**Background**

A consumer brand sells a 3.6 kg round robot that vacuums and mops, and has it made under contract. It needs the drive wheel module: a motor-driven wheel that follows the floor. One at each side drives and steers the robot. Modules are also sold as spares. This brief covers one hand; the other mirrors it.

**Goals**

- Travel at 0.3 m/s with 0.15 N m at the wheel, and 0.4 N m in peaks, from 14.4 V and within 5 W when running.
- Carry 15 N. Survive 100 N on the wheel when someone leans on the robot.
- Follow the floor over 20 mm, pressing on it with at least 4 N at standstill. Get the robot off a 20 mm sill both ways.
- Report distance in steps of 0.5 mm or less, and a hanging wheel within the last 8 mm of its drop.
- Work for 1,000 hours among hair, dust and damp.
- Come out of the robot with three screws and its plugs.

**Constraints**

- The chassis has three posts for 3 mm tapping screws. From the first, the second lies 125 mm along and 11 mm to one side, the third 54.5 mm along and 28.8 mm to the other. Their tips stand 2.5 mm above the mounting plane. The floor lies 46 mm below that plane.
- The main board takes a two-pole motor plug of 2.0 mm pitch and a 14-pole plug of 1.25 mm pitch. The harness also passes on the leads of the cliff, bumper and bin sensors.
- Without leads: at most 150 mm long, 70 mm wide, 35 mm above the mounting plane, and 210 g.
- 300,000 a year of this hand, at 5 US dollars each ex works.
- The maker moulds and assembles small plastic goods. Its moulds may have one side slide at most. Assembly is by hand, with presses, screwdrivers and soldering irons, and without glue.

# The design

Positions are given from the arm's pivot axis: x along the module, y up, z across.

## Design decisions

**1. A wheel that can meet a 20 mm sill.** A 40 mm wheel would meet the sill's edge at axle height and could not climb it. I take 69 mm over the lugs, which puts the axle 14.5 mm above the edge. At 0.3 m/s it turns at 83 rpm. The peak of 0.4 N m is 0.4 / 0.0345 = 11.6 N of traction.

**2. A swinging arm, because a slide would jam.** A vertical slide inside the 35 mm height keeps only 15 mm engaged after a 20 mm drop. With 4 N on the tread and a friction of 0.8, traction is 3.2 N, about 73 mm below the guide's middle. Each end of the guide then bears 3.2 × 73 / 15 = 16 N. At a friction of 0.2 that holds back 6 N, more than the 4 N that pushes the wheel down. An arm of 55.5 mm, swinging from 42.7° to 13.7° below level, gives 55.5 × (sin 42.7° − sin 13.7°) = 24.5 mm of travel.

**3. The motor sits on the pivot.** In line with the axle, wheel (16 mm), gears (20) and motor (22.7) take 59 mm. Walls, gaps and the side ear add about 16, and 75 mm breaks the 70 mm limit. On the pivot, the motor lies beside the wheel in the same width, and its leads only twist through 29°.

**4. A cheap motor and 60.5 to 1.** The price decides for a flat brushed motor, 32 mm across, with two leads; a brushless one would need a driver of its own behind the two-pole plug. Four spur stages (12:40, 17:46, 13:42, 13:27) give 60.5. At about 70% efficiency, running needs 0.15 / (60.5 × 0.7) = 3.5 mN m, against 4.5 rated. At 5,000 rpm the motor still gives 25 × (1 − 5,000 / 7,000) = 7 mN m. A worm drive at 40% would need 6.2 mN m, above the rating. The peak needs 9.4 mN m of the 25 at stall, so the main board limits the current to 0.65 A to protect the teeth.

**5. Teeth that grow with the torque.** Modules run 0.5, 0.5, 0.6 and 0.8. The last mesh carries 0.4 / 0.0108 = 37 N on a 6.4 mm face. Behind the brass pinion, acetal and nylon take turns, so like never runs on like. The three compound gears turn on hardened pins.

**6. Ball bearings only where something spins.** The output shaft has a 5 × 11 × 5 bearing beside the wheel and a 4 × 9 × 4 one 18.3 mm further in. The wheel's middle overhangs by 5.8 mm, so 100 N on it puts 100 × 24.1 / 18.3 = 132 N on the first, which is rated for about 280 N static. The pivot only rocks, so plain greased plastic serves there and saves two bearings.

**7. A pivot that goes in from below yet can't fall out.** The arm enters through the fender's open rim, so its 8.5 mm trunnion lies in a pocket that is open that way. With the arm on its upper stop, 100 N on the wheel makes 100 × 53.9 / 44.4 = 121 N at the stop. The offsets across the module turn this into about 60 N at the trunnion, toward the opening. So a stub in the pocket enters a bore in the trunnion by 2.4 mm and takes that force. The arm is slid 2.6 mm along the pivot to get onto it. At the other side the motor cup turns in a closed ring, the motor cap, which also keeps the arm from sliding back.

**8. One spring, two stops.** A tension spring of 0.6 mm wire with 37 coils runs along the roof. Its rate is 0.42 N/mm; stretched by 19.8 mm with the wheel dropped and 31.6 mm at ride height, it pulls 8.3 and 13.3 N. At levers of 22 and 23.5 mm that puts 4.5 and 5.8 N on the tread, and the arm's weight adds about 0.6 N. The horn that takes the spring meets the end of its slot and stops the drop. A 2 mm rib across the low roof stops the rise.

**9. Counting and drop sensing with the fewest parts.** An eight-pole magnet on the motor's tail and one Hall switch give 8 × 60.5 = 484 signal edges a turn, or 217 / 484 = 0.45 mm. A second channel would tell the direction, but costs a sensor and a core; the main board knows which way it drives. A finger on the motor cup presses a sealed switch as the arm drops.

**10. Hair kept out without a rubbing seal.** A guard on the gearbox reaches 4.5 mm into the hollow wheel with 0.7 mm of gap, and a ring on the hub stands inside it. A lip seal would rub all the time and take torque.

## Making 300,000 a year

- **Fender and cap lid:** moulded ABS. The fender's mould opens upward, with 1.5 mm walls and 1° of draft. Its single slide forms pocket, stub and screw posts.
- **Gearbox case and cover:** moulded PC-ABS, split across the axes so that neither needs a slide.
- **Motor cap:** moulded acetal, as it is a bearing.
- **Wheel:** hub of PA6-GF30, with a TPU tyre moulded over it. Keys and bond replace glue.
- **Gears:** moulded; the output gear is moulded round the shaft's knurl. The pinion is hobbed from brass bar.
- **Output shaft:** cold headed, with only its journals ground.
- **Spring and encoder board:** coiled from spring steel wire; FR4 with soldered parts.
- **Bought:** motor, magnet, drop switch, bearings, pins, screws, washer, ties and connectors.

## Assembly and service

1. Press the pinion on the motor, solder on the board with its motor leads, and press on the magnet.
2. Press the three pins into the case. Screw the motor into its cup from the gear side.
3. Set in the output shaft with its gear and wheel bearing, then the third, first and second gears. Grease them.
4. Fit the top bearing, close the cover and drive four screws.
5. Press the wheel on the shaft's hexagon and fasten it with washer and screw.
6. Bring the arm in at the rim and slide it onto the stub.
7. Fit the cap over the hanging motor leads and drive its first screw.
8. Drop in the switch, plug in the encoder, tie the leads and press them into their slots. Close the lid with two screws.
9. Hook in the spring.

For service, three chassis screws and the plugs free the module. One screw holds the wheel, which then pulls off its hexagon.

## Check against the brief

- **Speed and running torque:** met by calculation, 0.3 m/s with 3.5 of 4.5 mN m.
- **Peak 0.4 N m:** missed with the pivot leading, otherwise to be tested. The motor gives it, and I estimate 41 MPa in the output teeth. With the pivot leading and good grip, the arm leaves its stop at about 0.33 N m, so a blocked robot rears before its tyres slip. Before release the spring must become softer: with the pivot 47.6 mm above the floor, spring and arm may together put at most 15 − 11.6 × 47.6 / 53.9 = 4.8 N on the tread at ride height, where they now put 6.4. The model still has the present, stiffer spring. Whether 4 N then remains after a 20 mm drop, and how much grip it costs on the sill, has to be worked out.
- **14.4 V, 5 W:** met by estimate; pulsed to 12 V at about 0.3 A, it runs on 3.6 W.
- **15 N carried:** met; it puts 20 N on the wheel bearing, rated for about 280. The ear at the pivot end is stressed most: it takes about 6 N, which bends the 1.5 mm wall behind it with 6 × 4 / (10 × 1.5² / 6) = 6 MPa, against about 40 at yield.
- **100 N on the wheel:** to be tested. I expect the roots of the fender's ears to yield before the stop rib. Their stress at this load, with the notch of the counterbore, has to be worked out before release; if it passes the yield of ABS, the ears and the wall behind them must become thicker.
- **20 mm of travel, 4 N:** met with the present spring: 24.5 mm, and at least 4.5 N from the spring alone. At full drop the switch pushes back with about 0.6 N, as much as the arm's weight adds.
- **20 mm sill both ways:** to be tested. With the pivot leading, traction presses the wheel down. The other way it unloads the wheel, and I estimate that backing off needs a friction of 0.43 with the present spring, and more with a softer one.
- **Distance steps:** met, 0.45 mm of the 0.5 allowed. A robot pushed by hand is counted without direction.
- **Hanging wheel:** met. The switch trips about 3 mm before the end of the drop, and about 6 mm at the worst tolerance; the limit is 8.
- **1,000 hours, hair and damp:** to be tested. Brushes and grease set the life, and the labyrinth is no water seal. The motor's maker has to state the brush life at this load, and a wet run must show whether the encoder board needs lacquer.
- **Three screws and plugs:** met.
- **Posts, floor and plugs:** met; from the first ear's hole the others lie 125 and 11 mm, and 54.5 and 28.8 mm away, as the posts do, and their seats are 2.5 mm deep. The tread stands 46.1 mm below the mounting plane, for a floor at 46.
- **Size:** met, 135 × 62.1 mm and 31.3 mm above the plane, where the switch's box is highest; 150 × 70 and 35 are allowed.
- **Mass:** about 190 g by estimate, 61 g of it the motor; to be weighed.
- **300,000 a year, one slide, no glue:** slide and glue met: only the fender's mould has a slide, and no joint is glued. The yearly number isn't shown; mould cavities and assembly time have to be worked out.
- **5 dollars:** not costed; parts, moulding and labour have to be priced before release. The brushed motor, single Hall switch, plain pivot and moulded gears serve it.

design.py (build123d, millimetres) builds the pieces and their assembly, and ends with product, the parts list, where each made piece names the folder of its shop programs. Its other words: bodies: what moves as one, the first standing still; joins: how the copies of a body hold; joints: a tree, each at 0 in the pose drawn; stops: copies that meet at the end of a range; couples: gears, screws, belts and cables; followers: pushed along until they touch; springs: their two ends; cables: drawn only; order: each copy with the way it comes from, and how far; show: about six seconds of the product at work; stands: false if it is held, hung or bolted down; mounted: what a wall, door or bench holds; part_of: the larger machine; in_place: wound, tied or threaded where it sits; yearly: how many are made in a year; spec: the ratings, loads, sizes and flows of such a product; drives: what moves each axis. Part 1 of 2:

FILE: design.py
"""Drive wheel module of a robot vacuum: fender, sprung gearbox arm, motor with encoder, wheel and harness.

It lies on its side with the arm dropped. The origin is on the pivot axis, x runs along the fender and +y is the robot's up.
"""
import functools
import math

from build123d import *


def polar(r, angle, about=(0, 0)):
    return about[0] + r * math.cos(math.radians(angle)), about[1] + r * math.sin(math.radians(angle))


def bearing_of(a, b):
    """The angle at which b lies from a."""
    return math.degrees(math.atan2(b[1] - a[1], b[0] - a[0]))


def apex(a, from_a, b, from_b):
    """The point at these distances from a and b, on the left of the line from a to b."""
    base = math.dist(a, b)
    return polar(from_a, bearing_of(a, b) + math.degrees(math.acos((from_a**2 + base**2 - from_b**2) / (2 * from_a * base))), a)


DRAFT = 1  # moulded walls
CORE_DRAFT = 0.75  # bores, bosses and the motor cup
RIB_DRAFT = 0.55  # the fender's ribs
SHUT_OFF = 3  # edges where core and cavity shut on each other

# Axes
PIVOT = (0, 0)
ARM_LENGTH, ARM_DROP = 55.5, 42.7  # pivot to axle, and its angle under the fender's rim
SWING = 29  # from the drop stop to ride height
AXLE = polar(ARM_LENGTH, -ARM_DROP)

# Gear train: module, pinion teeth, wheel teeth and the pinion's profile shift, from the motor on
STAGES = [(0.5, 12, 40, 0.3), (0.5, 17, 46, 0), (0.6, 13, 42, 0.3), (0.8, 13, 27, 0.3)]
PRESSURE_ANGLE, BACKLASH, ROOT_FILLET = 20, 0.2, 0.38  # backlash and root fillet in modules
CENTRES = [m * (pinion + wheel) / 2 for m, pinion, wheel, _ in STAGES]
FIRST_AT = polar(CENTRES[0], -16.5)
SECOND_AT = polar(CENTRES[1], -44.3, FIRST_AT)
THIRD_AT = apex(SECOND_AT, CENTRES[2], AXLE, CENTRES[3])
GEAR_FACES = [(3, 4.5), (3.6, 7), (5, 7.1)]  # wheel and pinion of each compound gear
GEAR_LEADS = [0.3, 0.3, 0.6]  # lead-in at both ends of each bore
FIRST_Z, SECOND_Z, THIRD_Z = 37.1, 44.2, 39.2  # their cored faces: the first looks down, the others up
GEAR_WEB, GEAR_RIM, GEAR_HUB, GEAR_PLAY, END_PLAY = 1.8, 1.3, 2.6, 0.12, 0.15
PINS = [(2.5, 14, 33.4), (2.5, 16, 30), (3, 22, 21.5)]  # ISO 8734: diameter, length, foot
PIN_GRIP, PIN_PLAY, PIN_ROOM = 0.025, 0.08, 0.3  # press in the case; play in the cover, and room over the pin
PINION_Z, PINION_FACE, PINION_BORE = 36, 4.5, 2
OUTPUT_Z, OUTPUT_FACE, OUTPUT_HUB_D = 27.3, 6.4, 12

# Gearbox
FLOOR_Z, FLOOR_T, OVER_TYRE_Z = 25, 1.7, 27.5  # the floor steps up where it passes over the tyre
SEAM_Z, LEDGE_Z, PANEL_Z = 36.5, 45.4, 46.6
BOX_WALL, ROOF_T, COVER_DRAFT = 2, 1.6, 2
LAP, LAP_H, LAP_PLAY = 0.95, 1.2, 0.1
LOBE_R, BUMP_R, BLEND_R = 17.5, 5.2, 3
COVER_SCREWS = [(25.6, -37.2), (53.4, -29.2), (4.8, -16.2), (7.5, 9.2)]
BULGE, HEEL, THROAT = ((40, -24), 17), ((-1.3, -13), 5), ((4, -33.1), -10)  # arcs of the outline: centre, radius
CROWN, NECK = ((4.3, 7.5), 7.8), (PIVOT, 6.6)
PANEL_ENDS, LEDGE, PANEL_RAMP = [((9.1, 6.9), 6), ((9.1, -12.5), 6)], 1.9, 40
TAP_D, TAP_L, TAP_PILOT, TAP_CLEAR = 2.2, 8, 1.85, 2.5  # ST2.2 pan head screws for plastics
WELL_D, WELL_Z, WELL_FLOOR, SCREW_BOSS_D = 4.8, 43.7, 1.4, 4.8
PILOT_Z = WELL_Z - TAP_L - 0.7  # floor of the cover screws' holes
TRUNNION_D, TRUNNION_Z, COLLAR_D, COLLAR_Z = 8.5, 49.7, 12.4, 46
STUB_BORE, STUB_PLAY, STUB_Z, STUB_CORE = 5.5, 0.1, 47.3, 1.5  # the trunnion turns on a stub of the fender: its bore, the play a side, the stub's tip and core
PIN_CAPS = [(4.6, 48.6), (8, 47.3)]  # over the first and second pins: diameter, top
SIGHT_HOLE_D = 4.2
GUARD_D, GUARD_LIP_Z, RING_T = 52.5, 22, 1.4  # hair guard
GUARD_SEAMS, SEAM_W, SEAM_H = [(-141, -135), (37, 31)], 0.6, 0.15  # two fine ridges on the guard: their angles at the lobe and at the edge
CUP_D, CUP_BORE, CUP_END_Z = 37.6, 33.8, 6.5
HORN_Z, HORN_T, NECK_D = 41.7, 2.6, 2.4  # the spring's horn on the cover, and its round neck
HORN = [(11.9, 10.5), (11.9, 24.1), (7.6, 24.1), (7.6, 23.2), (9.4, 22.6), (9.4, 21.8), (7.4, 20.2), (2.5, 14)]
FINGER_L, FINGER_Z, FINGER_RAMP = 4.5, 1.5, 1.2  # on the cup's tail, for the drop switch

# Output shaft and its bearings
WHEEL_BEARING, TOP_BEARING = (5, 6.9, 11, 5), (4, 5.6, 9, 4)  # 685 and 684: bore, inner ring, outside, width
WHEEL_BEARING_Z, TOP_BEARING_Z, SEAT_GRIP, SEAT_WALL, SEAT_LAND = 21.8, 40.6, 0.04, 1.6, 2.8
SHAFT_Z, SHAFT_TOP, SHAFT_HEX, KNURL_D, SHAFT_PLAY = 13.4, 44.4, 4.3, 6, 0.2
SCREW_D, SCREW_PITCH, SCREW_L, SCREW_CLEAR, SCREW_GRIP, SCREW_WELL = 2.5, 0.45, 5, 2.8, 2, 5.4  # ISO 7045 M2.5
WASHER = (2.7, 6, 0.5)  # ISO 7089 M2.5: bore, outside, thickness
SHAFT_THREAD, SHAFT_DRILL = 5.4, 6.8

# Wheel
WHEEL_Z, WHEEL_W = 10.5, 16
TYRE_D, TREAD_D, RIM_D, RIM_T = 69, 64, 58.5, 2.3
LUGS, LUG_TIP, LUG_ROOT, LUG_PHASE, SHOULDER = 20, 3.3, 6, 0.7, 0.5
LUG_BLEND, LUG_EDGE = 1, 0.5  # round at the root of a lug, and broken at its tip
HUB_WEB, HUB_BOSS_D, HUB_RIBS, RIB_T, RIB_H = 1.8, 9.6, 8, 1.1, 7
HUB_NECK_D, HEX_GRIP = 8.6, 0.06  # where the hub enters the case, and its press on the hexagon
HUB_RING_D, HUB_RING_H, HUB_KEYS, KEY_W, KEY_H, KEY_T = 47.6, 13.7, 10, 8, 1, 2  # labyrinth ring, and keys in the tyre

# Fender
WALL = 1.5
RIM_Y, LOW_ROOF, HIGH_ROOF = -1.5, 19.5, 25.5
LEFT_X, STEP_X, RIGHT_X = -23, 82, 94.5
BACK_Z, STEP_Z, PIVOT_WALL_Z, SIDE_Z = 7, 32, 49.5, 52
SLANT = (-10.3, 45), (LEFT_X, 39.3)  # the cut corner at the pivot end
NOSE_R, TAIL_R, STEP_R, EDGE_R = 11, 17, 6.5, 2.5
HUMP_R, HUMP_Z = 21.2, 38.8  # over the motor cup
EAR_T, EAR_SEAT, EAR_BLEND = 5, 2.5, 1.2
EARS = [((-27, 27.5), 0, 10, 7, 3.6), ((98, 16.5), 180, 10, 6.6, 3.6), ((27.5, 56.3), 270, 11.6, 8.6, 4.6)]  # hole, way to the wall, width, counterbore, bore
EAR_REACH = [LEFT_X - EARS[0][0][0], EARS[1][0][0] - RIGHT_X, EARS[2][0][1] - SIDE_Z]
REBATE_X, REBATE_W, REBATE_H = (13, 27), 0.6, 1  # inside the rim, from these places on side wall and back wall; it laps the chassis
PAD_R, PAD_Z, PAD_BLEND, POCKET_D, RING_PLAY = 5.9, 51.3, 1.2, 8.62, 0.3
POCKET_Z, FIT_SHIFT = TRUNNION_Z + 0.2, 2.6  # the pocket's floor, and how far the arm is slid along the pivot to enter it
HAUNCH, DOUBLER = [(-8.4, 48.7), (-8.4, STUB_Z), (7.2, STUB_Z), (11.4, 51.1), (7, SIDE_Z)], 0.7  # the wall is thicker inside where it bears most
SLOT_FROM, SLOT_PLAY = -7.5, 0.6  # the horn's slot
HOOK = [(55, 19), (64.4, 19), (64.4, 23.6), (66.2, 24.4), (66.2, 25.6), (62, 25.6), (61.9, 22.2), (60.4, 20.4)]  # the spring's hook on the roof
GUIDE_AT, GUIDE_W, GUIDE_H, GUIDE_T, GUIDE_POST = 5.2, 6.4, 5.6, 1.8, 2.2  # harness finger on the cut corner
GUIDE_TOP, GUIDE_R, KEEPER_L, KEEPER_W = 18.8, 1.5, 6, 2.4  # its rounded tip, and the tab there
STOP_X, STOP_T, STOP_Z = 45.4, 2, 30.5  # ride stop: a rib across the low roof
KNEE_Y, KNEE_Z = 1, 47.3  # it runs on down the side wall
BRACES, BRACE_T, BRACE_H, BRACE_Z = [-5, 0, 5], 1.2, 1.5, 39.8  # ribs on top of the roof, along from the stop; they end at the spring
BULKHEAD_X, BULKHEAD_Y, BULKHEAD_PLAY, ROOF_RIB_H = 20.4, 8.4, 0.3, 1.4  # between motor cup and tyre

# Motor cap and its lid
CAP_D, CAP_BODY_D, CAP_BORE, CAP_TOP, CAP_STEP_Z, CAP_WALL, LID_T = 41, 40, 37.2, 10, 5.2, 1.2, 1
THRUST_Z, THRUST_D, THRUST_GAP = CUP_END_Z - 0.15, 34.2, (60, 136)  # the lip under the cup's end; it is open for switch and finger
CAP_SCREW_R, CAP_SCREW_WAYS = 23.8, [118, 145, 21]  # the first holds the cap alone, the others the lid too
CAP_SCREWS = [polar(CAP_SCREW_R, way) for way in CAP_SCREW_WAYS]
POST_Z, POST_PLAY, CAP_EAR_D, LID_EAR_D = 4.1, 0.3, 7.4, 6.6  # the fender's screw posts, which locate the cap
CAP_EAR_Z = POST_Z - CAP_WALL
MOTOR_EXIT, SIGNAL_EXIT, WIRE_SLOT = 231, 42, (1, 2.7)  # where the leads leave, by slots that the lid closes; the motor's pair is pinched in its slot
SHROUD_D, SHROUD_Z = 13.4, 4.5  # a collar on the lid keeps the leads off the magnet
TAB_TIE, TAB_W, TAB_L = (17.5, 26.8), 9, 5.4  # the signal bundle is tied to a tab

# Motor of size 520, encoder and drop switch
MOTOR_Z, MOTOR_TURN = 32.5, -10
MOTOR_D, MOTOR_L, MOTOR_BOSS_D, MOTOR_BOSS_H, MOTOR_PCD = 32, 22.7, 8, 1.5, 17
MOTOR_SHAFT_D, MOTOR_KNURL_D, MOTOR_SHAFT_L, MOTOR_TAIL, MOTOR_THREAD = 2, 2.04, 8.5, 7.2, 3.6
TAG_R, TAG_W, TAG_T, TAG_L = 11.5, 1.6, 0.3, 3.8
BOARD_Z, BOARD_D, BOARD_T, BOARD_HOLE, TAG_HOLE = 8.2, 31, 1.2, 3.4, 2
LEAD_R, LEAD_WAY, SOCKET_WAY = 10.6, -80, 135  # on the board both leads start along one circle: from the motor pair's holes, and from the socket
LEAD_PITCH, LEAD_HOLE = 2.6, 0.9
TIE_WAYS, TIE_SPAN, TIE_HOLE, TIE_W, TIE_T = [-110, 80], 4.4, 2.2, 1.8, 0.9  # and where each is tied down
SOCKET, SOCKET_MOUTH, TONGUE, PLUG_BACK = (5, 4.3, 2.9), 2, (4, 3.2, 1.9), 1.8  # JST SH
ENCODER_PINS = [("+3V3", "dark red"), ("HALL", "white"), ("GND", "black")]  # net and core of pins 1 to 3; pin 1 lies at the socket's -x
MAGNET_Z, MAGNET_D, MAGNET_T, MAGNET_BORE = 2.8, 12, 2.2, 1.96
SWITCH_L, SWITCH_H, SWITCH_T, SWITCH_PLAY = 13.3, 7, 5.3, 0.1  # sealed long-stroke switch, of the type Omron D2QW
PLUNGER_AT, PLUNGER_D, PLUNGER_FREE = 2.5, 1.7, 3.6  # from the case's end, and above the case
PLUNGER_PRESSED, PLUNGER_SOLID = 2.05, 3.3  # its travel: it trips at 0.8 +-0.3, and the dropped arm holds it midway from there to solid
TERMINAL_PITCH, TERMINAL_L = 5, 2.5

# Spring
SPRING_D, SPRING_WIRE, SPRING_COILS, SPRING_HOOK = 5, 0.6, 37, 7.4  # each hook is drawn out, so that the coils clear horn and roof
SPRING_FREE = SPRING_COILS * SPRING_WIRE + 2 * SPRING_HOOK  # over the hooks; wound without initial tension
SPRING_Z = HORN_Z + HORN_T / 2
LOOP_OUT = 0.9  # from a hook's face to the middle of the loop's wire
SPRING_ENDS = Vector(HORN[4][0] - LOOP_OUT, HORN[4][1] - 0.4, SPRING_Z), Vector(HOOK[2][0] + LOOP_OUT, HOOK[2][1] - 0.4, SPRING_Z)
SPRING_L = round((SPRING_ENDS[1] - SPRING_ENDS[0]).length, 1)

# Harness. Each plug: where it lies, the way it points, and its poles in a row, pitch, length and height.
# What each branch serves, and how many poles it has
PLUGS = {
    "Main plug": ((-108, 36), 140, (7, 1.25, 5.5, 4.6)),
    "Cliff plug": ((-97, -16), 255, (3, 1.25, 4, 3)),
    "Bumper plug": ((-93, -6), 290, (4, 1.25, 6, 3)),
    "Motor plug": ((-48, 21), 335, (2, 2, 6.9, 4.1)),
    "Bin plug": ((-42, -100), 235, (2, 1.25, 4, 3)),
}
PLUG_SIDES, PLUG_GRIP = {2: 3.8, 1.25: 2.95}, 0.8  # width beyond the outer poles, by pitch: JST PH and Molex 51021
MOTOR_WIRE, SIGNAL_WIRE, SIGNAL_BUNDLE = 1.3, 0.8, 2.2
MOTOR_ROUTE = [(-21, -20, 2.3), (-35, -20, 2), (-48, -17, 2), (-60, -12, 2), (-71, -4, 2), (-80, 6, 2), (-86, 16, 2), (-83, 29, 2), (-73, 30, 2), (-56, 24, 2)]
TAB_Z = THRUST_Z - CAP_WALL
SIGNAL_ROUTE = [*[(TAB_TIE[0], TAB_TIE[1] + on, TAB_Z - SIGNAL_BUNDLE / 2) for on in (0, 3)], (11, 38, 3), (-14, 43, 2), (-40, 45, 2), (-67, 46, 2), (-81, 45, 2), (-92, 39, 2), (-99, 35, 2.3)]
BUNDLE_ROUTE = [(-103, 28, 2.3), (-101, 19, 2), (-100, 9, 2), (-98, 2, 2)]
BIN_ROUTE = [(-109, 26, 1), (-114, 12, 1), (-111, 0, 1), (-109, -12, 1), (-111, -25, 1), (-107, -34, 1), (-97, -39, 1), (-85, -40, 1), (-70, -38, 1), (-56, -33, 1),
             (-44, -26, 1), (-39, -28, 1), (-34, -44, 1), (-28, -58, 1), (-24, -72, 1), (-29, -83, 1), (-38, -95, 1)]

ON_FLOOR = (Align.CENTER, Align.CENTER, Align.MIN)
HANGING = (Align.CENTER, Align.CENTER, Align.MAX)


def tan(angle):
    return math.tan(math.radians(angle))


def belt(arcs, inset=0):
    """The outline that runs anticlockwise round arcs (centre, radius), tangent to each; a negative radius is hollow."""
    arcs = [(centre, r - inset) for centre, r in arcs]
    normals = [bearing_of(a, b) - math.degrees(math.acos(round((ra - rb) / math.dist(a, b), 12))) for (a, ra), (b, rb) in zip(arcs, arcs[1:] + arcs[:1])]
    with BuildSketch() as outline:
        with BuildLine():
            for k, (centre, r) in enumerate(arcs):
                start, end = normals[k - 1], normals[k]
                sweep = (end - start) % 360 if r > 0 else -((start - end) % 360)
                ThreePointArc(*(polar(r, start + f * sweep, centre) for f in (0, 0.5, 1)))
                onward, r_onward = arcs[(k + 1) % len(arcs)]
                if math.dist(centre, onward) > abs(r - r_onward) + 1e-6:
                    Line(polar(r, end, centre), polar(r_onward, end, onward))
        make_face()
    return outline.sketch


def drafted(sketch, z0, z1, angle=DRAFT):
    """A sketch, drawn at z0, extruded to z1 and narrowing by the draft angle on the way."""
    way = math.copysign(1, z1 - z0)
    prism = Solid.extrude(Pos(0, 0, z0) * sketch.face(), (0, 0, z1 - z0))
    walls = [f for f in prism.faces() if abs(f.normal_at().Z) < 0.5]
    return prism.draft(walls, Plane((0, 0, z0), z_dir=(0, 0, way)), angle)


def peg(at, d, z0, z1, angle=CORE_DRAFT):
    """A round boss or core pin, d across at z0, narrowing toward z1."""
    plane, high = Plane((*at, z0), x_dir=(1, 0, 0), z_dir=(0, 0, math.copysign(1, z1 - z0))), abs(z1 - z0)
    return Solid.make_cone(d / 2, d / 2 - high * tan(angle), high, plane) if angle else Solid.make_cylinder(d / 2, high, plane)


def mouth(at, d, z, way, lead=0.3):
    """The lead-in chamfer of a hole that starts at z and goes in that way."""
    return peg(at, d + 2 * lead, z, z + way * (lead + 0.1), 45)


def seat(at, d, floor, z):
    """A gripping bore from its floor out to z: a straight land, then a tapered lead-in."""
    way = math.copysign(1, z - floor)
    land = floor + way * min(SEAT_LAND, abs(z - floor) - 0.5)
    return peg(at, d, floor, land, 0) + peg(at, d, land, z, -2) + mouth(at, d + 0.1, z, -way)


# ---------------------------------------------------------------- fender
RIM_PLANE = Plane((0, RIM_Y, 0), x_dir=(1, 0, 0), z_dir=(0, 1, 0))
SLANT_ANGLE = bearing_of(SLANT[1], SLANT[0])


def from_rim(plan, y0, y1, angle=DRAFT):
    """A sketch in x and z, drawn at y0 and extruded to y1 with draft."""
    return RIM_PLANE * drafted(plan.mirror(Plane.XZ), y0 - RIM_Y, y1 - RIM_Y, angle)


def plan_of(corners, inset):
    """An outline through corners (x, z, radius), set in by inset."""
    with BuildSketch() as plan:
        with BuildLine():
            FilletPolyline([c[:2] for c in corners], radius=[c[2] for c in corners], close=True)
        make_face()
        if inset:
            offset(amount=-inset)
    return plan.sketch


@functools.cache
def fender_body(inset=0):
    """The fender as one solid; set in by its wall, the room inside."""
    housing = [(LEFT_X, BACK_Z, EDGE_R), (RIGHT_X, BACK_Z, EDGE_R), (RIGHT_X, STEP_Z, EDGE_R)]
    stepped = housing + [(STEP_X, STEP_Z, 1.5), (STEP_X, SIDE_Z, 6), (9.5, SIDE_Z, 2), (7, PIVOT_WALL_Z, 1), (-7.6, PIVOT_WALL_Z, 2), (*SLANT[0], 1), (*SLANT[1], EDGE_R)]
    lean = lambda y: (y - RIM_Y) * tan(DRAFT)
    with BuildPart() as wheel_housing:
        with BuildSketch(Plane.XY.offset(BACK_Z + inset)):
            Polygon((LEFT_X + inset, RIM_Y), (RIGHT_X - inset, RIM_Y), (RIGHT_X - inset - lean(HIGH_ROOF - inset), HIGH_ROOF - inset), (LEFT_X + inset + lean(HIGH_ROOF - inset), HIGH_ROOF - inset), align=None)
        extrude(amount=STEP_Z - BACK_Z - 2 * inset)
        draft(wheel_housing.faces().filter_by(Axis.Z), RIM_PLANE, DRAFT)
        corners = [e for e in wheel_housing.edges() if e.center().Y > LOW_ROOF and abs(e.tangent_at().Z) > 0.9]
        fillet(min(corners, key=lambda e: e.center().X), NOSE_R - inset)
        fillet(max(corners, key=lambda e: e.center().X), TAIL_R - inset)
        fillet([e for e in wheel_housing.edges() if e.center().Y > RIM_Y + 1 and abs(e.tangent_at().Z) < 0.5], EDGE_R - inset)
    with BuildPart() as body:
        add(from_rim(plan_of(stepped, inset), RIM_Y, LOW_ROOF - inset))
        with BuildSketch():
            with Locations((STEP_X - STEP_R - 0.2, LOW_ROOF - STEP_R + 0.1)):
                Rectangle(3 * STEP_R, 2 * STEP_R, align=(Align.MIN, Align.MIN))
                Circle(STEP_R - inset, mode=Mode.SUBTRACT)
        extrude(amount=SIDE_Z + 1, mode=Mode.SUBTRACT)
        with Locations((0, 0, STEP_Z - 2 * EDGE_R)):
            Box(3 * RIGHT_X, 3 * HIGH_ROOF, STEP_Z, align=HANGING, mode=Mode.SUBTRACT)  # the wheel housing takes over here
        with Locations((STEP_X + 2, 0, STEP_Z)):
            Box(STEP_X, 3 * HIGH_ROOF, STEP_Z, align=(Align.MIN, Align.CENTER, Align.CENTER), mode=Mode.SUBTRACT)
        add(wheel_housing.part)
        with BuildSketch(Plane.XY.offset(STEP_Z - 2 * EDGE_R)):
            Circle(HUMP_R - inset)
            split(bisect_by=Plane.XZ.offset(-(LOW_ROOF - 2 * WALL)), keep=Keep.BOTTOM)
        extrude(amount=HUMP_Z - inset - STEP_Z + 2 * EDGE_R)
    return body.part


def on_slant():
    """Places a sketch on the cut corner: x runs up the slant, with 0 at its top, and y points out of it."""
    return Location((*SLANT[0], 0), SLANT_ANGLE)


def ride_stop_y():
    """How high the gearbox's seam stands under the ride stop, with the arm folded."""
    (a, ra), (b, rb) = BULGE, CROWN
    normal = bearing_of(a, b) - math.degrees(math.acos((ra - rb) / math.dist(a, b)))
    x, y = polar(ra, normal + SWING, polar(math.hypot(*a), bearing_of(PIVOT, a) + SWING))
    return y - (STOP_X - STOP_T / 2 - x) / tan(normal + SWING)


def stub_plan(play):
    """The trunnion's bore, which is flat where the rim would show it; with play, the stub, which clears that flat over the whole swing."""
    with BuildSketch() as plan:
        Circle(STUB_BORE / 2 - play)
        for turn in (0, SWING) if play else (0,):
            with Locations(Rot(0, 0, turn)), Locations((0, RIM_Y + 0.1 + 3 * play)):
                Rectangle(2 * STUB_BORE, STUB_BORE, align=(Align.CENTER, Align.MAX), mode=Mode.SUBTRACT)
        fillet(plan.vertices(), 0.5)
    return plan.sketch


def across(x, corners, thick, outside=False):
    """A rib across the fender at x, through corners in y and z. It is this thick at the low roof, and drafted toward the core, or outside toward the cavity."""
    half = lambda y: thick / 2 + (LOW_ROOF - y if outside else y - LOW_ROOF) * tan(RIB_DRAFT)
    with BuildPart() as rib:
        with BuildSketch(Plane.YZ.offset(x)):
            Polygon(*corners, align=None)
        extrude(amount=thick, both=True)
        with BuildSketch():
            Polygon(*[(x + side * half(y), y) for side, y in ((-1, RIM_Y), (1, RIM_Y), (1, HIGH_ROOF), (-1, HIGH_ROOF))], align=None)
        extrude(amount=SIDE_Z, mode=Mode.INTERSECT)
    return rib.part


def pivot_pad():
    """The pad behind the trunnion's pocket, blended into the wall."""
    foot = PIVOT_WALL_Z - 0.3
    with BuildPart() as pad:
        with BuildSketch(Plane.XY.offset(foot)):
            SlotOverall(4 * PAD_R, 2 * PAD_R, rotation=90)
        extrude(amount=PAD_Z - foot)
        fillet(pad.edges().group_by(Axis.Z)[-1], 0.4)
        with BuildSketch(Plane.XY.offset(foot)):
            SlotOverall(4 * PAD_R + 3 * PAD_BLEND, 2 * PAD_R + 3 * PAD_BLEND, rotation=90)
        extrude(amount=-0.5)
        fillet(pad.faces().filter_by(Axis.Z).group_by(Axis.Z)[1][0].inner_wires()[0].edges(), PAD_BLEND)
        split(bisect_by=Plane.XZ.offset(-RIM_Y - PAD_R), keep=Keep.BOTTOM)
    return Pos(0, -PAD_R, 0) * pad.part


def make_fender():
    under_roof, under_high_roof = LOW_ROOF - WALL, HIGH_ROOF - WALL
    with BuildPart() as fender:
        add(fender_body())
        # three ears for the chassis screws, blended into the wall
        for (at, way, width, _, _), reach in zip(EARS, EAR_REACH):
            with BuildSketch(mode=Mode.PRIVATE) as ear:
                Circle(width / 2)
                Rectangle(reach + 0.6, width, align=(Align.MIN, Align.CENTER))
                with Locations((reach + 0.1, 0)):
                    Rectangle(WALL - 0.3, width + 3 * EAR_BLEND, align=(Align.MIN, Align.CENTER))
                fillet([v for v in ear.vertices() if abs(v.X - reach - 0.1) + abs(abs(v.Y) - width / 2) < 1e-4], EAR_BLEND)
            add(from_rim(Location((*at, 0), way) * ear.sketch, RIM_Y, RIM_Y + EAR_T))
        add(pivot_pad())
        # harness finger on its post, and the keeper at its tip
        with BuildSketch(mode=Mode.PRIVATE) as post:
            with Locations(on_slant()), Locations((-GUIDE_AT, -0.5)):
                Rectangle(GUIDE_W, GUIDE_H + 0.5, align=(Align.CENTER, Align.MIN))
        add(from_rim(post.sketch, RIM_Y, RIM_Y + GUIDE_POST, CORE_DRAFT))
        with BuildSketch(mode=Mode.PRIVATE) as finger:
            with Locations(on_slant()), Locations((-GUIDE_AT - 1, GUIDE_H)):
                Rectangle(GUIDE_W + 2, GUIDE_T, align=(Align.CENTER, Align.MAX))
        with BuildPart(mode=Mode.PRIVATE) as guide:
            add(from_rim(finger.sketch, RIM_Y, GUIDE_TOP, CORE_DRAFT) & finger_lean())
            fillet(guide.edges().group_by(Axis.Y)[-1].sort_by(Axis.X)[-1], GUIDE_R)
        add(guide.part)
        add(from_rim(keeper_plan(), GUIDE_TOP - KEEPER_W, GUIDE_TOP, 0))
        # spring hook: its neck is round where the spring's eye bears
        with BuildSketch(Plane.XY.offset(HORN_Z)):
            Polygon(*HOOK, align=None)
        extrude(amount=HORN_T)
        add(from_rim(hook_window(), LOW_ROOF, HOOK[2][1], 0), mode=Mode.SUBTRACT)
        # ribs on the roof that hang the ride stop on the step, and run on over the tyre to the back wall
        crest, foot = HIGH_ROOF + BRACE_H, LOW_ROOF - 0.5
        brace = [(foot, BACK_Z + 1), (HIGH_ROOF - EDGE_R / 2, BACK_Z + 0.8), (crest, BACK_Z + 2 * EDGE_R), (crest, STEP_Z - 1), (LOW_ROOF + 0.6, BRACE_Z), (foot, BRACE_Z + 0.1)]
        add([across(STOP_X + along, brace, BRACE_T, outside=True) for along in BRACES])
        # posts for the cap's screws
        add([peg(at, SCREW_BOSS_D + 0.15, BACK_Z + WALL, POST_Z) for at in CAP_SCREWS])
        add(fender_body(WALL), mode=Mode.SUBTRACT)
        for at, _, _, counterbore, bore in EARS:
            add(RIM_PLANE * peg((at[0], -at[1]), counterbore, 0, EAR_SEAT), mode=Mode.SUBTRACT)
            add(RIM_PLANE * mouth((at[0], -at[1]), counterbore, 0, 1), mode=Mode.SUBTRACT)
            add(RIM_PLANE * peg((at[0], -at[1]), bore, EAR_SEAT, EAR_T + 1), mode=Mode.SUBTRACT)
        # rebate in the rim
        with BuildSketch(mode=Mode.PRIVATE) as lapped:
            Polygon((REBATE_X[1], 0), (2 * RIGHT_X, 0), (2 * RIGHT_X, 2 * SIDE_Z), (REBATE_X[0], 2 * SIDE_Z), (REBATE_X[0], STEP_Z), align=None)
        add(fender_body(WALL - REBATE_W) & from_rim(lapped.sketch, RIM_Y - 1, RIM_Y + REBATE_H), mode=Mode.SUBTRACT)
        # the wall is thickened inside round the pocket, down to the stub's tip
        with BuildSketch(mode=Mode.PRIVATE) as haunch:
            Polygon(*HAUNCH, align=None)
        add(from_rim(haunch.sketch, RIM_Y, LOW_ROOF, -DRAFT) & fender_body(WALL / 2))
        # so are the wall behind the rear ear and the arch over the cap's seat
        with BuildSketch(mode=Mode.PRIVATE) as pad:
            with Locations((RIGHT_X - WALL - DOUBLER, EARS[1][0][1] + 1)):
                Rectangle(WALL, EARS[1][2] + 5, align=(Align.MIN, Align.CENTER))
        add(from_rim(pad.sketch, RIM_Y + REBATE_H, LOW_ROOF, -DRAFT) & fender_body(WALL / 2))
        with BuildSketch(mode=Mode.PRIVATE) as arch:
            with Locations((BULKHEAD_X, BACK_Z + WALL + DOUBLER + 0.2)):
                Rectangle(BULKHEAD_X - LEFT_X, WALL + DOUBLER, align=(Align.MAX, Align.MAX))
        add(from_rim(arch.sketch, BULKHEAD_Y + 2, HIGH_ROOF, -DRAFT) & fender_body(WALL / 2))
        # ride stop: its edge follows the draft of case and cover; it bears 170 N on the wheel
        seam, root, high_root, side = ride_stop_y(), under_roof + 0.5, under_high_roof + 0.5, SIDE_Z - WALL + 0.2
        low, high = seam + (SEAM_Z - STOP_Z) * tan(DRAFT), seam - (LEDGE_Z - SEAM_Z) * tan(COVER_DRAFT)
        add(across(STOP_X, [(root, STOP_Z), (root, side), (KNEE_Y, side), (high - 2, KNEE_Z), (high, KNEE_Z - 0.1), (high, LEDGE_Z), (seam, SEAM_Z), (low, STOP_Z)], STOP_T))
        # bulkhead: it ties the back wall to the roof, and takes a push on the tyre's side from the gearbox's floor
        thrust, rib = OVER_TYRE_Z - BULKHEAD_PLAY, under_roof - ROOF_RIB_H
        add(across(BULKHEAD_X, [(BULKHEAD_Y, BACK_Z + 1), (high_root, BACK_Z + WALL), (high_root, STEP_Z - WALL), (root, STEP_Z - 1), (root, side), (rib, side), (rib, thrust), (BULKHEAD_Y + 3, thrust - 0.1), (BULKHEAD_Y, thrust - FIT_SHIFT - 0.5)], BRACE_T))
        # rib from the drop stop to the hook, which carries the spring's pull between them
        with Locations((HORN[0][0], root, SPRING_Z)):
            Box(HOOK[1][0] - HORN_T / 2 - 0.5 - HORN[0][0], ROOF_RIB_H + 0.5, WALL, align=(Align.MIN, Align.MAX, Align.CENTER))
        add(fender_openings(), mode=Mode.SUBTRACT)
        # stub in the trunnion's bore: it keeps the arm from leaving the pocket at the rim
        with BuildPart(mode=Mode.PRIVATE) as stub:
            add(drafted(stub_plan(STUB_PLAY), POCKET_Z, STUB_Z, CORE_DRAFT))
            chamfer(stub.edges().group_by(Axis.Z)[0], 0.3)
            add(peg((0, STUB_CORE / 2), STUB_CORE, STUB_Z, POCKET_Z), mode=Mode.SUBTRACT)  # cored against sink
        add(stub.part)
    return fender.part


def finger_lean():
    """Bounds the harness finger: its edge under the keeper is drafted toward the rim."""
    with BuildSketch() as bounds:
        with Locations(on_slant()), Locations((-GUIDE_AT, GUIDE_H)):
            Rectangle(GUIDE_W, 4 * GUIDE_T)
    return from_rim(bounds.sketch, RIM_Y, GUIDE_TOP + 1, -SHUT_OFF)


def keeper_plan():
    """The tab that keeps the harness under the finger."""
    with BuildSketch() as tab:
        with Locations(on_slant()), Locations((-GUIDE_AT, GUIDE_H - GUIDE_T / 2)):
            RectangleRounded(GUIDE_W / 2 + KEEPER_L, GUIDE_T - 0.4, 0.5, align=(Align.MAX, Align.CENTER))
    return tab.sketch


def hook_window():
    """The steel that forms the hook's round neck and the underside of its barb comes through the roof here."""
    neck = HOOK[1][0] - HORN_T / 2
    with BuildSketch() as window:
        with Locations((neck + 0.3, SPRING_Z)):
            Rectangle(HOOK[3][0] - neck + 0.2, HORN_T + 0.8, align=(Align.MIN, Align.CENTER))
        with Locations((neck - 0.02, SPRING_Z)):
            Circle(HORN_T / 2, mode=Mode.SUBTRACT)
    return window.sketch


def fender_openings():
    """The trunnion's pocket, the seat of the cap's ring, the holes of its screws, the horn's slot and the window under the hook."""
    with BuildPart() as openings:
        add(peg(PIVOT, POCKET_D, PIVOT_WALL_Z - 2 * WALL, POCKET_Z, 0))
        with BuildSketch(Plane.XY.offset(BACK_Z - 1)):
            Circle((CAP_D + RING_PLAY) / 2)
            Rectangle(CAP_D + RING_PLAY, CAP_D / 2, align=(Align.CENTER, Align.MAX))
        extrude(amount=CAP_TOP - BACK_Z + 1)
        for at in CAP_SCREWS:
            add([peg(at, TAP_PILOT, POST_Z, BACK_Z + 2 * WALL), mouth(at, TAP_PILOT, POST_Z, 1)])
        with Locations((SLOT_FROM, LOW_ROOF - WALL - 1, HUMP_Z)):
            Box(HORN[0][0] - SLOT_FROM, WALL + 2, HORN_Z + HORN_T + SLOT_PLAY - HUMP_Z, align=(Align.MIN, Align.MIN, Align.MIN))
        add(from_rim(hook_window(), LOW_ROOF - WALL - 0.1, LOW_ROOF, 0))
    return openings.part


# ---------------------------------------------------------------- gearbox
@functools.cache
def arm_outline(inset=0):
    """The gearbox at its seam."""
    bump = COVER_SCREWS[1]
    below, above = apex(bump, BUMP_R + BLEND_R, AXLE, LOBE_R + BLEND_R), apex(BULGE[0], BULGE[1] + BLEND_R, bump, BUMP_R + BLEND_R)
    return belt([NECK, HEEL, THROAT, (AXLE, LOBE_R), (below, -BLEND_R), (bump, BUMP_R), (above, -BLEND_R), BULGE, CROWN], inset)


def panel_outline(inset):
    return belt([*PANEL_ENDS, (AXLE, LOBE_R), BULGE], inset)


def gear_room(inset=BOX_WALL):
    """The deep part of the case, beside the motor cup."""
    with BuildSketch() as room:
        add(arm_outline(inset))
        Circle(CUP_BORE / 2 + inset * 0.8, mode=Mode.SUBTRACT)
        fillet([v for v in room.vertices() if abs(math.hypot(v.X, v.Y) - CUP_BORE / 2 - inset * 0.8) < 1e-4 and abs(v.Y) > 1e-4], 1)
    return room.sketch


GEAR_AT = [FIRST_AT, SECOND_AT, THIRD_AT]
GEAR_SPANS = [(FIRST_Z, FIRST_Z + sum(GEAR_FACES[0])), (SECOND_Z - sum(GEAR_FACES[1]), SECOND_Z), (THIRD_Z - sum(GEAR_FACES[2]), THIRD_Z)]
MOTOR_SCREWS = [polar(MOTOR_PCD / 2, MOTOR_TURN + side) for side in (90, 270)]
CUP_END_R = CUP_D / 2 - (SEAM_Z - CUP_END_Z) * tan(CORE_DRAFT)
FINGER_T = CUP_END_R - CUP_BORE / 2 - 0.1
FINGER_R = (CUP_END_R + CUP_BORE / 2) / 2
FINGER_X = PLUNGER_PRESSED / 2  # the plunger's stroke lies evenly about the top of the cup


def make_case():
    floor, boss_top = FLOOR_Z + FLOOR_T, WELL_Z - WELL_FLOOR
    with BuildPart() as case:
        add(drafted(arm_outline(), SEAM_Z, OVER_TYRE_Z, -DRAFT))
        add(peg(PIVOT, CUP_D, SEAM_Z, CUP_END_Z))
        # hair guard, with the labyrinth's outer ring under it
        add(drafted(arm_outline(), SEAM_Z, floor, -DRAFT) & peg(AXLE, GUARD_D, floor, OVER_TYRE_Z, -DRAFT))
        add(peg(AXLE, GUARD_D, floor, GUARD_LIP_Z, DRAFT))
        add(peg(AXLE, GUARD_D - 2 * RING_T, GUARD_LIP_Z, FLOOR_Z, DRAFT), mode=Mode.SUBTRACT)
        for inner, outer in GUARD_SEAMS:
            with BuildSketch(Plane.XY.offset(floor)):
                SlotArc(Edge.make_line(polar(LOBE_R, inner, AXLE), polar(GUARD_D / 2 - SEAM_W, outer, AXLE)), SEAM_W)
            extrude(amount=SEAM_H)
        # gear room and motor room
        add(drafted(gear_room(), SEAM_Z, OVER_TYRE_Z + FLOOR_T, CORE_DRAFT), mode=Mode.SUBTRACT)
        add(drafted(gear_room(), SEAM_Z, floor, CORE_DRAFT) & peg(AXLE, GUARD_D - 2 * BOX_WALL, floor, SEAM_Z, -DRAFT), mode=Mode.SUBTRACT)
        add([peg(at, SCREW_BOSS_D, OVER_TYRE_Z + 1, boss_top) for at in COVER_SCREWS[2:]])  # screw bosses over the cup
        add(peg(PIVOT, CUP_BORE, CUP_END_Z, SEAM_Z - FLOOR_T), mode=Mode.SUBTRACT)
        add([peg(at, d, SEAM_Z - 1, PILOT_Z - 1.2) for at, d in zip(COVER_SCREWS[2:], (4.2, 5.2))])  # and their feet inside it
        add(drafted(arm_outline(BOX_WALL - LAP), SEAM_Z, SEAM_Z + LAP_H) - drafted(arm_outline(BOX_WALL), SEAM_Z, SEAM_Z + LAP_H, -CORE_DRAFT))
        # motor seat: pilot and two screw wells
        with BuildSketch(Plane.XY.offset(MOTOR_Z)):
            Circle(MOTOR_BOSS_D / 2 + 1.5)
            with Locations(*MOTOR_SCREWS):
                Circle(SCREW_WELL / 2 + 1.2)
        extrude(amount=SEAM_Z - MOTOR_Z - 1)
        add(peg(PIVOT, MOTOR_BOSS_D + 0.1, MOTOR_Z, MOTOR_Z + 2, 0) + peg(PIVOT, MOTOR_BOSS_D + 0.1, MOTOR_Z + 2, SEAM_Z, -3), mode=Mode.SUBTRACT)
        add(mouth(PIVOT, MOTOR_BOSS_D + 0.1, MOTOR_Z, 1), mode=Mode.SUBTRACT)
        for at in MOTOR_SCREWS:
            add(peg(at, SCREW_WELL, SEAM_Z, MOTOR_Z + SCREW_GRIP, 0), mode=Mode.SUBTRACT)
            add(peg(at, SCREW_CLEAR, MOTOR_Z, SEAM_Z, 0), mode=Mode.SUBTRACT)
        # seats of the gear pins
        for at, (d, _, foot), (low, _), base in zip(GEAR_AT, PINS, GEAR_SPANS, (MOTOR_Z, OVER_TYRE_Z + 1, PINS[2][2] - 1.2)):
            add(peg(at, d + 3, *((base, low - END_PLAY) if at == SECOND_AT else (low - END_PLAY, base))))
            add([peg(at, d - PIN_GRIP, foot, low, 0), mouth(at, d - PIN_GRIP, low - END_PLAY, -1, 0.6)], mode=Mode.SUBTRACT)
        # seat of the wheel bearing
        add(peg(AXLE, WHEEL_BEARING[2] + 2 * SEAT_WALL, FLOOR_Z, WHEEL_BEARING_Z - 1.3))
        add(seat(AXLE, WHEEL_BEARING[2] - SEAT_GRIP, WHEEL_BEARING_Z, floor), mode=Mode.SUBTRACT)
        add(peg(AXLE, HUB_NECK_D + 0.8, WHEEL_BEARING_Z - 2, WHEEL_BEARING_Z, 0), mode=Mode.SUBTRACT)
        # tall screw bosses, tied to the wall and cored from below
        for at, way in zip(COVER_SCREWS, (215, 5)):
            add(peg(at, SCREW_BOSS_D + 0.2, floor, boss_top))
            with BuildSketch(mode=Mode.PRIVATE) as tie:
                with Locations(Location((*at, 0), way)):
                    Rectangle(BUMP_R - 1.2, 3.4, align=(Align.MIN, Align.CENTER))
            add(drafted(tie.sketch, floor, SEAM_Z - 0.5, CORE_DRAFT))
            add(peg(at, 2.4, FLOOR_Z, PILOT_Z - 1.4), mode=Mode.SUBTRACT)
        for at in COVER_SCREWS:
            add([peg(at, TAP_PILOT, boss_top, PILOT_Z), mouth(at, TAP_PILOT, boss_top, -1)], mode=Mode.SUBTRACT)
        # finger for the drop switch: it meets the plunger squarely, and has a ramp for fitting the switch
        with BuildPart(mode=Mode.PRIVATE) as finger:
            with BuildSketch(Plane.XZ):
                back, face = FINGER_X - FINGER_L, FINGER_X + 0.03
                Polygon((back, CUP_END_Z), (back + 0.1, FINGER_Z), (face - FINGER_RAMP, FINGER_Z), (face - 0.05, FINGER_Z + FINGER_RAMP), (face, CUP_END_Z), align=None)
            extrude(amount=-CUP_D)
            add(peg(PIVOT, 2 * FINGER_R + FINGER_T, CUP_END_Z, FINGER_Z) - peg(PIVOT, 2 * FINGER_R - FINGER_T, CUP_END_Z, FINGER_Z, -CORE_DRAFT), mode=Mode.INTERSECT)
        add(finger.part)
    return case.part


def horn_plan():
    with BuildSketch() as plan:
        Polygon(*HORN, align=None)
    return plan.sketch


def make_cover():
    roof, panel_roof = LEDGE_Z - ROOF_T, PANEL_Z - ROOF_T
    with BuildPart() as cover:
        add(drafted(arm_outline(), SEAM_Z, LEDGE_Z, COVER_DRAFT))
        fillet(cover.edges().group_by(Axis.Z)[-1], 0.4)
        with BuildPart(mode=Mode.PRIVATE) as panel:
            add(drafted(panel_outline(LEDGE), LEDGE_Z, PANEL_Z, PANEL_RAMP))
            fillet(panel.edges().group_by(Axis.Z)[-1], 1)
            add(peg(PIVOT, COLLAR_D + 0.6, LEDGE_Z, PANEL_Z, -PANEL_RAMP), mode=Mode.SUBTRACT)
        add(panel.part)
        add(peg(PIVOT, COLLAR_D, LEDGE_Z, COLLAR_Z, 0))
        add(peg(PIVOT, TRUNNION_D, COLLAR_Z, TRUNNION_Z))
        for at, (d, top) in zip(GEAR_AT, PIN_CAPS):
            add(peg(at, d, PANEL_Z, top, DRAFT))
        fillet([f.outer_wire().edge() for f in cover.faces().filter_by(Axis.Z) if f.center().Z > PANEL_Z + 0.1], 0.4)
        # the spring's horn, with a round neck in which the eye swivels, and its foot down the wall
        with BuildPart(mode=Mode.PRIVATE) as horn:
            with BuildSketch(Plane.XY.offset(HORN_Z)) as side:
                Polygon(*HORN, align=None)
                fillet([v for v in side.vertices() if v.Y > LOW_ROOF], 0.4)
            extrude(amount=HORN_T)
            with Locations(Location(((HORN[0][0] + HORN[4][0]) / 2, SPRING_ENDS[0].Y, SPRING_Z), (90, 0, 0))):
                Torus(NECK_D / 2 + SPRING_WIRE, SPRING_WIRE, mode=Mode.SUBTRACT)
        add(horn.part)
        add(drafted(horn_plan(), HORN_Z, SEAM_Z) & drafted(arm_outline(), SEAM_Z, HORN_Z, -DRAFT))
        # room for the gears, and the rebate for the case's lip
        add(drafted(arm_outline(BOX_WALL), SEAM_Z, roof), mode=Mode.SUBTRACT)
        add(drafted(panel_outline(LEDGE + 1.7), roof, panel_roof) - peg(PIVOT, COLLAR_D + 3.2, panel_roof, roof), mode=Mode.SUBTRACT)
        add(drafted(arm_outline(BOX_WALL - LAP - LAP_PLAY), SEAM_Z, SEAM_Z + LAP_H + 0.2), mode=Mode.SUBTRACT)
        # the trunnion's bore for the fender's stub, and the core under its floor
        add(drafted(stub_plan(0), TRUNNION_Z, STUB_Z - 0.4, CORE_DRAFT), mode=Mode.SUBTRACT)
        add(peg(PIVOT, TRUNNION_D - 2, roof, STUB_Z - 0.4 - ROOF_T), mode=Mode.SUBTRACT)
        # seats of the gear pins and the top bearing
        for at, (d, length, foot), (_, high) in zip(GEAR_AT, PINS, GEAR_SPANS):
            add(peg(at, d + 3, panel_roof, high + END_PLAY))
            add(seat(at, d + PIN_PLAY, foot + length + PIN_ROOM, high + END_PLAY), mode=Mode.SUBTRACT)
        shoulder = TOP_BEARING_Z + TOP_BEARING[3] + SHAFT_PLAY
        add(peg(AXLE, TOP_BEARING[2] + 2 * SEAT_WALL, panel_roof, TOP_BEARING_Z))
        add(seat(AXLE, TOP_BEARING[2] - SEAT_GRIP, shoulder, TOP_BEARING_Z), mode=Mode.SUBTRACT)
        add(peg(AXLE, TOP_BEARING[2] - 2, shoulder, panel_roof, 0), mode=Mode.SUBTRACT)
        add(peg(AXLE, SIGHT_HOLE_D, PANEL_Z, shoulder, 0), mode=Mode.SUBTRACT)
        # screw wells
        for at in COVER_SCREWS:
            add(peg(at, WELL_D + 2.4, LEDGE_Z - 0.2, WELL_Z - WELL_FLOOR) & drafted(arm_outline(1), SEAM_Z, LEDGE_Z, 0))
            add(peg(at, WELL_D, PANEL_Z, WELL_Z), mode=Mode.SUBTRACT)
            add(peg(at, TAP_CLEAR, WELL_Z, WELL_Z - WELL_FLOOR, 0), mode=Mode.SUBTRACT)
    return cover.part


# ---------------------------------------------------------------- wheel
def hub_keys():
    """Ridges on the rim that key it in the tyre."""
    with BuildPart() as keys:
        with Locations((0, 0, WHEEL_W / 2)), PolarLocations(RIM_D / 2, HUB_KEYS):
            Box(2 * KEY_H, KEY_W, KEY_T)
    return keys.part


def make_hub():
    """About the axle, from its outer face."""
    socket, boss_top = SHAFT_Z - WHEEL_Z, WHEEL_BEARING_Z - WHEEL_Z
    with BuildPart() as hub:
        add(peg(PIVOT, RIM_D, WHEEL_W / 2, WHEEL_W))
        add(peg(PIVOT, RIM_D, WHEEL_W / 2, 0))
        add(peg(PIVOT, RIM_D - 2 * RIM_T, WHEEL_W, HUB_WEB), mode=Mode.SUBTRACT)
        chamfer(hub.edges().filter_by(GeomType.CIRCLE).group_by(Axis.Z)[-1].sort_by(SortBy.RADIUS)[0], 0.5)
        # keys in the tyre, labyrinth ring, boss and ribs
        add(hub_keys())
        add(peg(PIVOT, HUB_RING_D, HUB_WEB, HUB_RING_H))
        add(peg(PIVOT, HUB_RING_D - 2 * RING_T + 0.4, HUB_RING_H, HUB_WEB), mode=Mode.SUBTRACT)
        with BuildSketch(mode=Mode.PRIVATE) as rib:
            with Locations((HUB_BOSS_D / 2 - 1, 0)):
                Rectangle((RIM_D - HUB_BOSS_D) / 2, RIB_T + 0.1, align=(Align.MIN, Align.CENTER))
        with PolarLocations(0, HUB_RIBS):
            add(drafted(rib.sketch, HUB_WEB, HUB_WEB + RIB_H, CORE_DRAFT))
        add(peg(PIVOT, HUB_BOSS_D, HUB_WEB, HUB_WEB + RIB_H + 0.4))
        add(peg(PIVOT, HUB_NECK_D, HUB_WEB, boss_top - 0.4))
        add(peg(PIVOT, WHEEL_BEARING[1], boss_top - 0.4, boss_top))  # it bears on the inner ring alone
        # hexagon socket, and the well for washer and screw
        with BuildSketch(Plane.XY.offset(socket)):
            RegularPolygon((SHAFT_HEX - HEX_GRIP) / 2, 6, major_radius=False)
        extrude(amount=boss_top - socket, mode=Mode.SUBTRACT)
        add(peg(PIVOT, WHEEL_BEARING[0] + 0.4, boss_top, boss_top - 0.7, 45), mode=Mode.SUBTRACT)
        add(peg(PIVOT, WASHER[1] + 0.4, 0, socket), mode=Mode.SUBTRACT)
    return hub.part


def tread(phase):
    with BuildSketch() as row:
        Circle(TREAD_D / 2)
        with PolarLocations(0, LUGS, phase):
            root = math.sqrt(TREAD_D**2 - LUG_ROOT**2) / 2 - 0.1
            Polygon((root, -LUG_ROOT / 2), (TYRE_D / 2, -LUG_TIP / 2), (TYRE_D / 2, LUG_TIP / 2), (root, LUG_ROOT / 2), align=None)
        fillet([v for v in row.vertices() if math.hypot(v.X, v.Y) < TREAD_D / 2 + 0.1], LUG_BLEND)
    return row.sketch


def make_tyre():
    """About the axle, from the hub's outer face: two staggered rows of lugs that meet at the parting line."""
    with BuildPart() as tyre:
        add(drafted(tread(0), WHEEL_W / 2, WHEEL_W))
        add(drafted(tread(180 / LUGS), WHEEL_W / 2, 0))
        with BuildSketch(Plane.XZ):
            edge = TYRE_D / 2 + 0.5
            side = [(0, 0), (TREAD_D / 2 + 0.5, 0), (TYRE_D / 2 - LUG_EDGE, SHOULDER / 2), (edge, SHOULDER + 2 * LUG_EDGE)]
            Polygon(*side, *[(r, WHEEL_W - z) for r, z in side[::-1]], align=None)
        revolve(axis=Axis.Z, mode=Mode.INTERSECT)
        add(peg(PIVOT, RIM_D, WHEEL_W / 2, WHEEL_W), mode=Mode.SUBTRACT)
        add(peg(PIVOT, RIM_D, WHEEL_W / 2, 0), mode=Mode.SUBTRACT)
        add(hub_keys(), mode=Mode.SUBTRACT)
    return tyre.part


# ---------------------------------------------------------------- gears and shaft
def tip_r(module, teeth, shift):
    return module * (teeth / 2 + 1 + shift)


def root_r(module, teeth, shift):
    return module * (teeth / 2 - 1.25 + shift)


def toothed(module, teeth, shift):
    """A gear's outline, with a tooth on +x and half of the backlash taken off it. Each flank is an arc through the involute"""
    alpha, pitch = math.radians(PRESSURE_ANGLE), module * teeth / 2
    base, root, tip = pitch * math.cos(alpha), root_r(module, teeth, shift), tip_r(module, teeth, shift)
    involute = lambda a: math.tan(a) - a
    thick = module * (math.pi / 2 + 2 * shift * math.tan(alpha) - BACKLASH / 2)
    half = lambda r: math.degrees(thick / (2 * pitch) + involute(alpha) - involute(math.acos(min(1, base / r))))
    # the root fillet runs into the involute, or into a radial stretch under the base circle
    blend = ROOT_FILLET * module
    radial = root + blend < base
    foot = base if radial else math.hypot(base, math.sqrt((root + blend) ** 2 - base**2) - blend)
    flank = [foot, (foot + tip) / 2, tip]
    toe = half(foot) + math.degrees(blend / (root + blend))
    with BuildLine() as tooth:
        for side in (-1, 1):
            lowest = ThreePointArc(*(polar(r, side * half(r)) for r in flank))
            if radial:
                lowest = Line(*(polar(r, side * half(foot)) for r in (root + blend, foot)))
            TangentArc(lowest @ 0, polar(root, side * toe), tangent=-(lowest % 0))
        Line(*(polar(tip, side * half(tip)) for side in (-1, 1)))
        Line(polar(root, toe), polar(root, 360 / teeth - toe))
    return Face(Wire([edge.rotate(Axis.Z, 360 * k / teeth) for k in range(teeth) for edge in tooth.edges()]))


def wheel_of(stage):
    module, _, teeth, shift = STAGES[stage]
    return module, teeth, -shift


def pinion_of(stage):
    module, teeth, _, shift = STAGES[stage]
    return module, teeth, shift

def compound_gear(k):
    """The wheel of one stage, from its cored face, and on it the pinion of the next."""
    wide, long = GEAR_FACES[k]
    with BuildPart() as gear:
        extrude(toothed(*wheel_of(k)), wide, dir=(0, 0, 1))
        add(peg(PIVOT, 2 * (root_r(*wheel_of(k)) - GEAR_RIM), 0, wide - GEAR_WEB, DRAFT), mode=Mode.SUBTRACT)
        add(peg(PIVOT, PINS[k][0] + 2 * GEAR_HUB, wide - GEAR_WEB, 0, DRAFT))
        extrude(Pos(0, 0, wide) * toothed(*pinion_of(k + 1)), long, dir=(0, 0, 1))
        bore = PINS[k][0] + GEAR_PLAY
        Cylinder(bore / 2, wide + long, align=ON_FLOOR, mode=Mode.SUBTRACT)
        add([mouth(PIVOT, bore, 0, 1, GEAR_LEADS[k]), mouth(PIVOT, bore, wide + long, -1, GEAR_LEADS[k])], mode=Mode.SUBTRACT)
    return gear.part


def make_first_gear():
    return compound_gear(0)


def make_second_gear():
    return compound_gear(1)


def make_third_gear():
    return compound_gear(2)


def make_output_gear():
    """Moulded round the shaft's knurl."""
    with BuildPart() as gear:
        extrude(toothed(*wheel_of(3)), OUTPUT_FACE, dir=(0, 0, 1))
        add(peg(PIVOT, 2 * (root_r(*wheel_of(3)) - GEAR_RIM - 0.4), OUTPUT_FACE, GEAR_WEB + 0.4, DRAFT), mode=Mode.SUBTRACT)
        add(peg(PIVOT, OUTPUT_HUB_D, GEAR_WEB, OUTPUT_FACE, DRAFT))
        add(Pos(0, 0, SHAFT_Z - OUTPUT_Z) * round_shaft(), mode=Mode.SUBTRACT)
    return gear.part


def make_pinion():
    with BuildPart() as pinion:
        extrude(toothed(*pinion_of(0)), PINION_FACE, dir=(0, 0, 1))
        Cylinder(PINION_BORE / 2, PINION_FACE, align=ON_FLOOR, mode=Mode.SUBTRACT)
        add(mouth(PIVOT, PINION_BORE, PINION_FACE, -1), mode=Mode.SUBTRACT)
    return pinion.part


def shaft_profile(stock=0):
    """Radius and height along the output shaft, from its hexagon's end, with stock on the ground journals."""
    big, small, knurl = WHEEL_BEARING[0] / 2 + stock, TOP_BEARING[0] / 2 + stock, KNURL_D / 2
    collar, collar_top = WHEEL_BEARING_Z + WHEEL_BEARING[3] - SHAFT_Z, OUTPUT_Z + OUTPUT_FACE - SHAFT_Z
    shoulder, top = TOP_BEARING_Z - SHAFT_Z, SHAFT_TOP - SHAFT_Z
    return [(0, 0), (big - 0.5, 0), (big, 0.5), (big, collar), (knurl, collar), (knurl, collar_top - 0.4), (big, collar_top + 0.3), (big, shoulder), (small, shoulder), (small, top - 0.4), (small - 0.4, top), (0, top)]


HEX_L = WHEEL_BEARING_Z - SHAFT_Z


def round_shaft():
    # the collar's diamond knurl is drawn plain
    with BuildPart() as shaft:
        with BuildSketch(Plane.XZ):
            Polygon(*shaft_profile(), align=None)
        revolve(axis=Axis.Z)
    return shaft.part


def make_output_shaft():
    with BuildPart() as shaft:
        add(round_shaft())
        with BuildSketch():
            Circle(KNURL_D)
            RegularPolygon(SHAFT_HEX / 2, 6, major_radius=False, mode=Mode.SUBTRACT)
        extrude(amount=HEX_L, mode=Mode.SUBTRACT)
        Cylinder(SCREW_D / 2, SHAFT_THREAD, align=ON_FLOOR, mode=Mode.SUBTRACT)
        Cylinder((SCREW_D - SCREW_PITCH) / 2, SHAFT_DRILL, align=ON_FLOOR, mode=Mode.SUBTRACT)
    return shaft.part


# ---------------------------------------------------------------- motor cap
# The switch lies along y over the cup's top, and its plunger points to -x, against the finger.
SWITCH_X, SWITCH_Y = FINGER_X + PLUNGER_FREE - PLUNGER_PRESSED, FINGER_R - PLUNGER_AT
SWITCH_PLACE = Pos(SWITCH_X, SWITCH_Y, LID_T)
PLUNGER_PLACE = SWITCH_PLACE * Pos(PLUNGER_PRESSED, 0, 0)
TAB_TIE_PLACE = Pos(*TAB_TIE, THRUST_Z) * Rot(0, 0, 90) * Rot(180, 0, 0)


def switch_pocket(wall=0):
    """The room for the drop switch; with a wall, the box round it."""
    with BuildSketch() as pocket:
        with Locations((SWITCH_X + SWITCH_H / 2, SWITCH_Y + SWITCH_L / 2)):
            RectangleRounded(SWITCH_H + 2 * (SWITCH_PLAY + wall), SWITCH_L + 2 * (SWITCH_PLAY + wall), 0.3 + wall)
    return pocket.sketch


def cap_ear(way, d):
    """From the cap's wall out round one of its screws."""
    return belt([(polar(CAP_SCREW_R, way), d / 2), (polar(CAP_D / 2 - 5, way), d / 2 + 1)])


def make_cap():
    """The pivot's rear bearing, a closed ring. It holds the drop switch, and is open toward the lid, so that it is wired after fitting."""
    with BuildPart() as cap:
        add(peg(PIVOT, CAP_BODY_D, CAP_STEP_Z, LID_T, DRAFT))
        add([peg(PIVOT, CAP_D, THRUST_Z, CAP_STEP_Z), peg(PIVOT, CAP_D, THRUST_Z, CAP_TOP)])
        chamfer(cap.edges().group_by(Axis.Z)[-1], 0.4)
        # three ears, each a sleeve on a post of the fender
        add([drafted(cap_ear(way, CAP_EAR_D), THRUST_Z, CAP_EAR_Z) for way in CAP_SCREW_WAYS])
        # box for the switch, and the tab for the signal bundle's tie
        add([drafted(switch_pocket(CAP_WALL), THRUST_Z, end, CORE_DRAFT) for end in (LID_T, BACK_Z + 0.25)])
        with BuildSketch(Plane.XY.offset(TAB_Z)):
            with Locations((TAB_TIE[0] + TAB_W / 2, TAB_TIE[1])):
                RectangleRounded(TAB_TIE[0] + TAB_W / 2 - SWITCH_X - SWITCH_H / 2, TAB_L, 1.5, align=(Align.MAX, Align.CENTER))
            with Locations(TAB_TIE), GridLocations(TIE_SPAN, 0, 2, 1):
                Circle(TIE_HOLE / 2, mode=Mode.SUBTRACT)
        extrude(amount=CAP_WALL)
        # the bearing, and under it the encoder's room, where a corner of the box stays to locate the switch
        add([peg(PIVOT, CAP_BORE, CAP_TOP, THRUST_Z), mouth(PIVOT, CAP_BORE, CAP_TOP, -1)], mode=Mode.SUBTRACT)
        with BuildSketch(mode=Mode.PRIVATE) as corner:
            add(switch_pocket(CAP_WALL))
            split(bisect_by=Plane.YZ.offset(SWITCH_X + SWITCH_H - 2), keep=Keep.TOP)
        add(peg(PIVOT, CAP_BORE, THRUST_Z, LID_T, -CORE_DRAFT) - drafted(corner.sketch, THRUST_Z, LID_T, CORE_DRAFT), mode=Mode.SUBTRACT)
        # lip that takes the cup's end thrust
        with BuildSketch(Plane.XY.offset(THRUST_Z)):
            Circle(CAP_BORE / 2 + 0.5)
            Circle(THRUST_D / 2, mode=Mode.SUBTRACT)
            Polygon(PIVOT, *[polar(CAP_D, way) for way in THRUST_GAP], align=None, mode=Mode.SUBTRACT)
        extrude(amount=-CAP_WALL)
        add(drafted(switch_pocket(), THRUST_Z, LID_T, -CORE_DRAFT), mode=Mode.SUBTRACT)
        # slots for the switch's terminals and for the two leads, all open toward the lid
        with BuildSketch(mode=Mode.PRIVATE) as terminals:
            with Locations((SWITCH_X + SWITCH_H + CAP_WALL / 2, SWITCH_Y + SWITCH_L / 2)):
                Rectangle(3 * CAP_WALL, TERMINAL_PITCH + 1.6)
        add(drafted(terminals.sketch, LID_T + SWITCH_T / 2 + 1, LID_T, -CORE_DRAFT), mode=Mode.SUBTRACT)
        for way in (MOTOR_EXIT, SIGNAL_EXIT):
            with BuildSketch(mode=Mode.PRIVATE) as slot:
                with Locations(Location((*polar(CAP_BORE / 2, way), 0), way)):
                    Rectangle(4 * CAP_WALL, WIRE_SLOT[0])
            add(drafted(slot.sketch, LID_T + WIRE_SLOT[1], LID_T, -CORE_DRAFT), mode=Mode.SUBTRACT)
        for at in CAP_SCREWS:
            add([peg(at, SCREW_BOSS_D + POST_PLAY, THRUST_Z, POST_Z), mouth(at, SCREW_BOSS_D + POST_PLAY, THRUST_Z, -1), peg(at, TAP_CLEAR, CAP_EAR_Z, POST_Z, 0)], mode=Mode.SUBTRACT)
    return cap.part
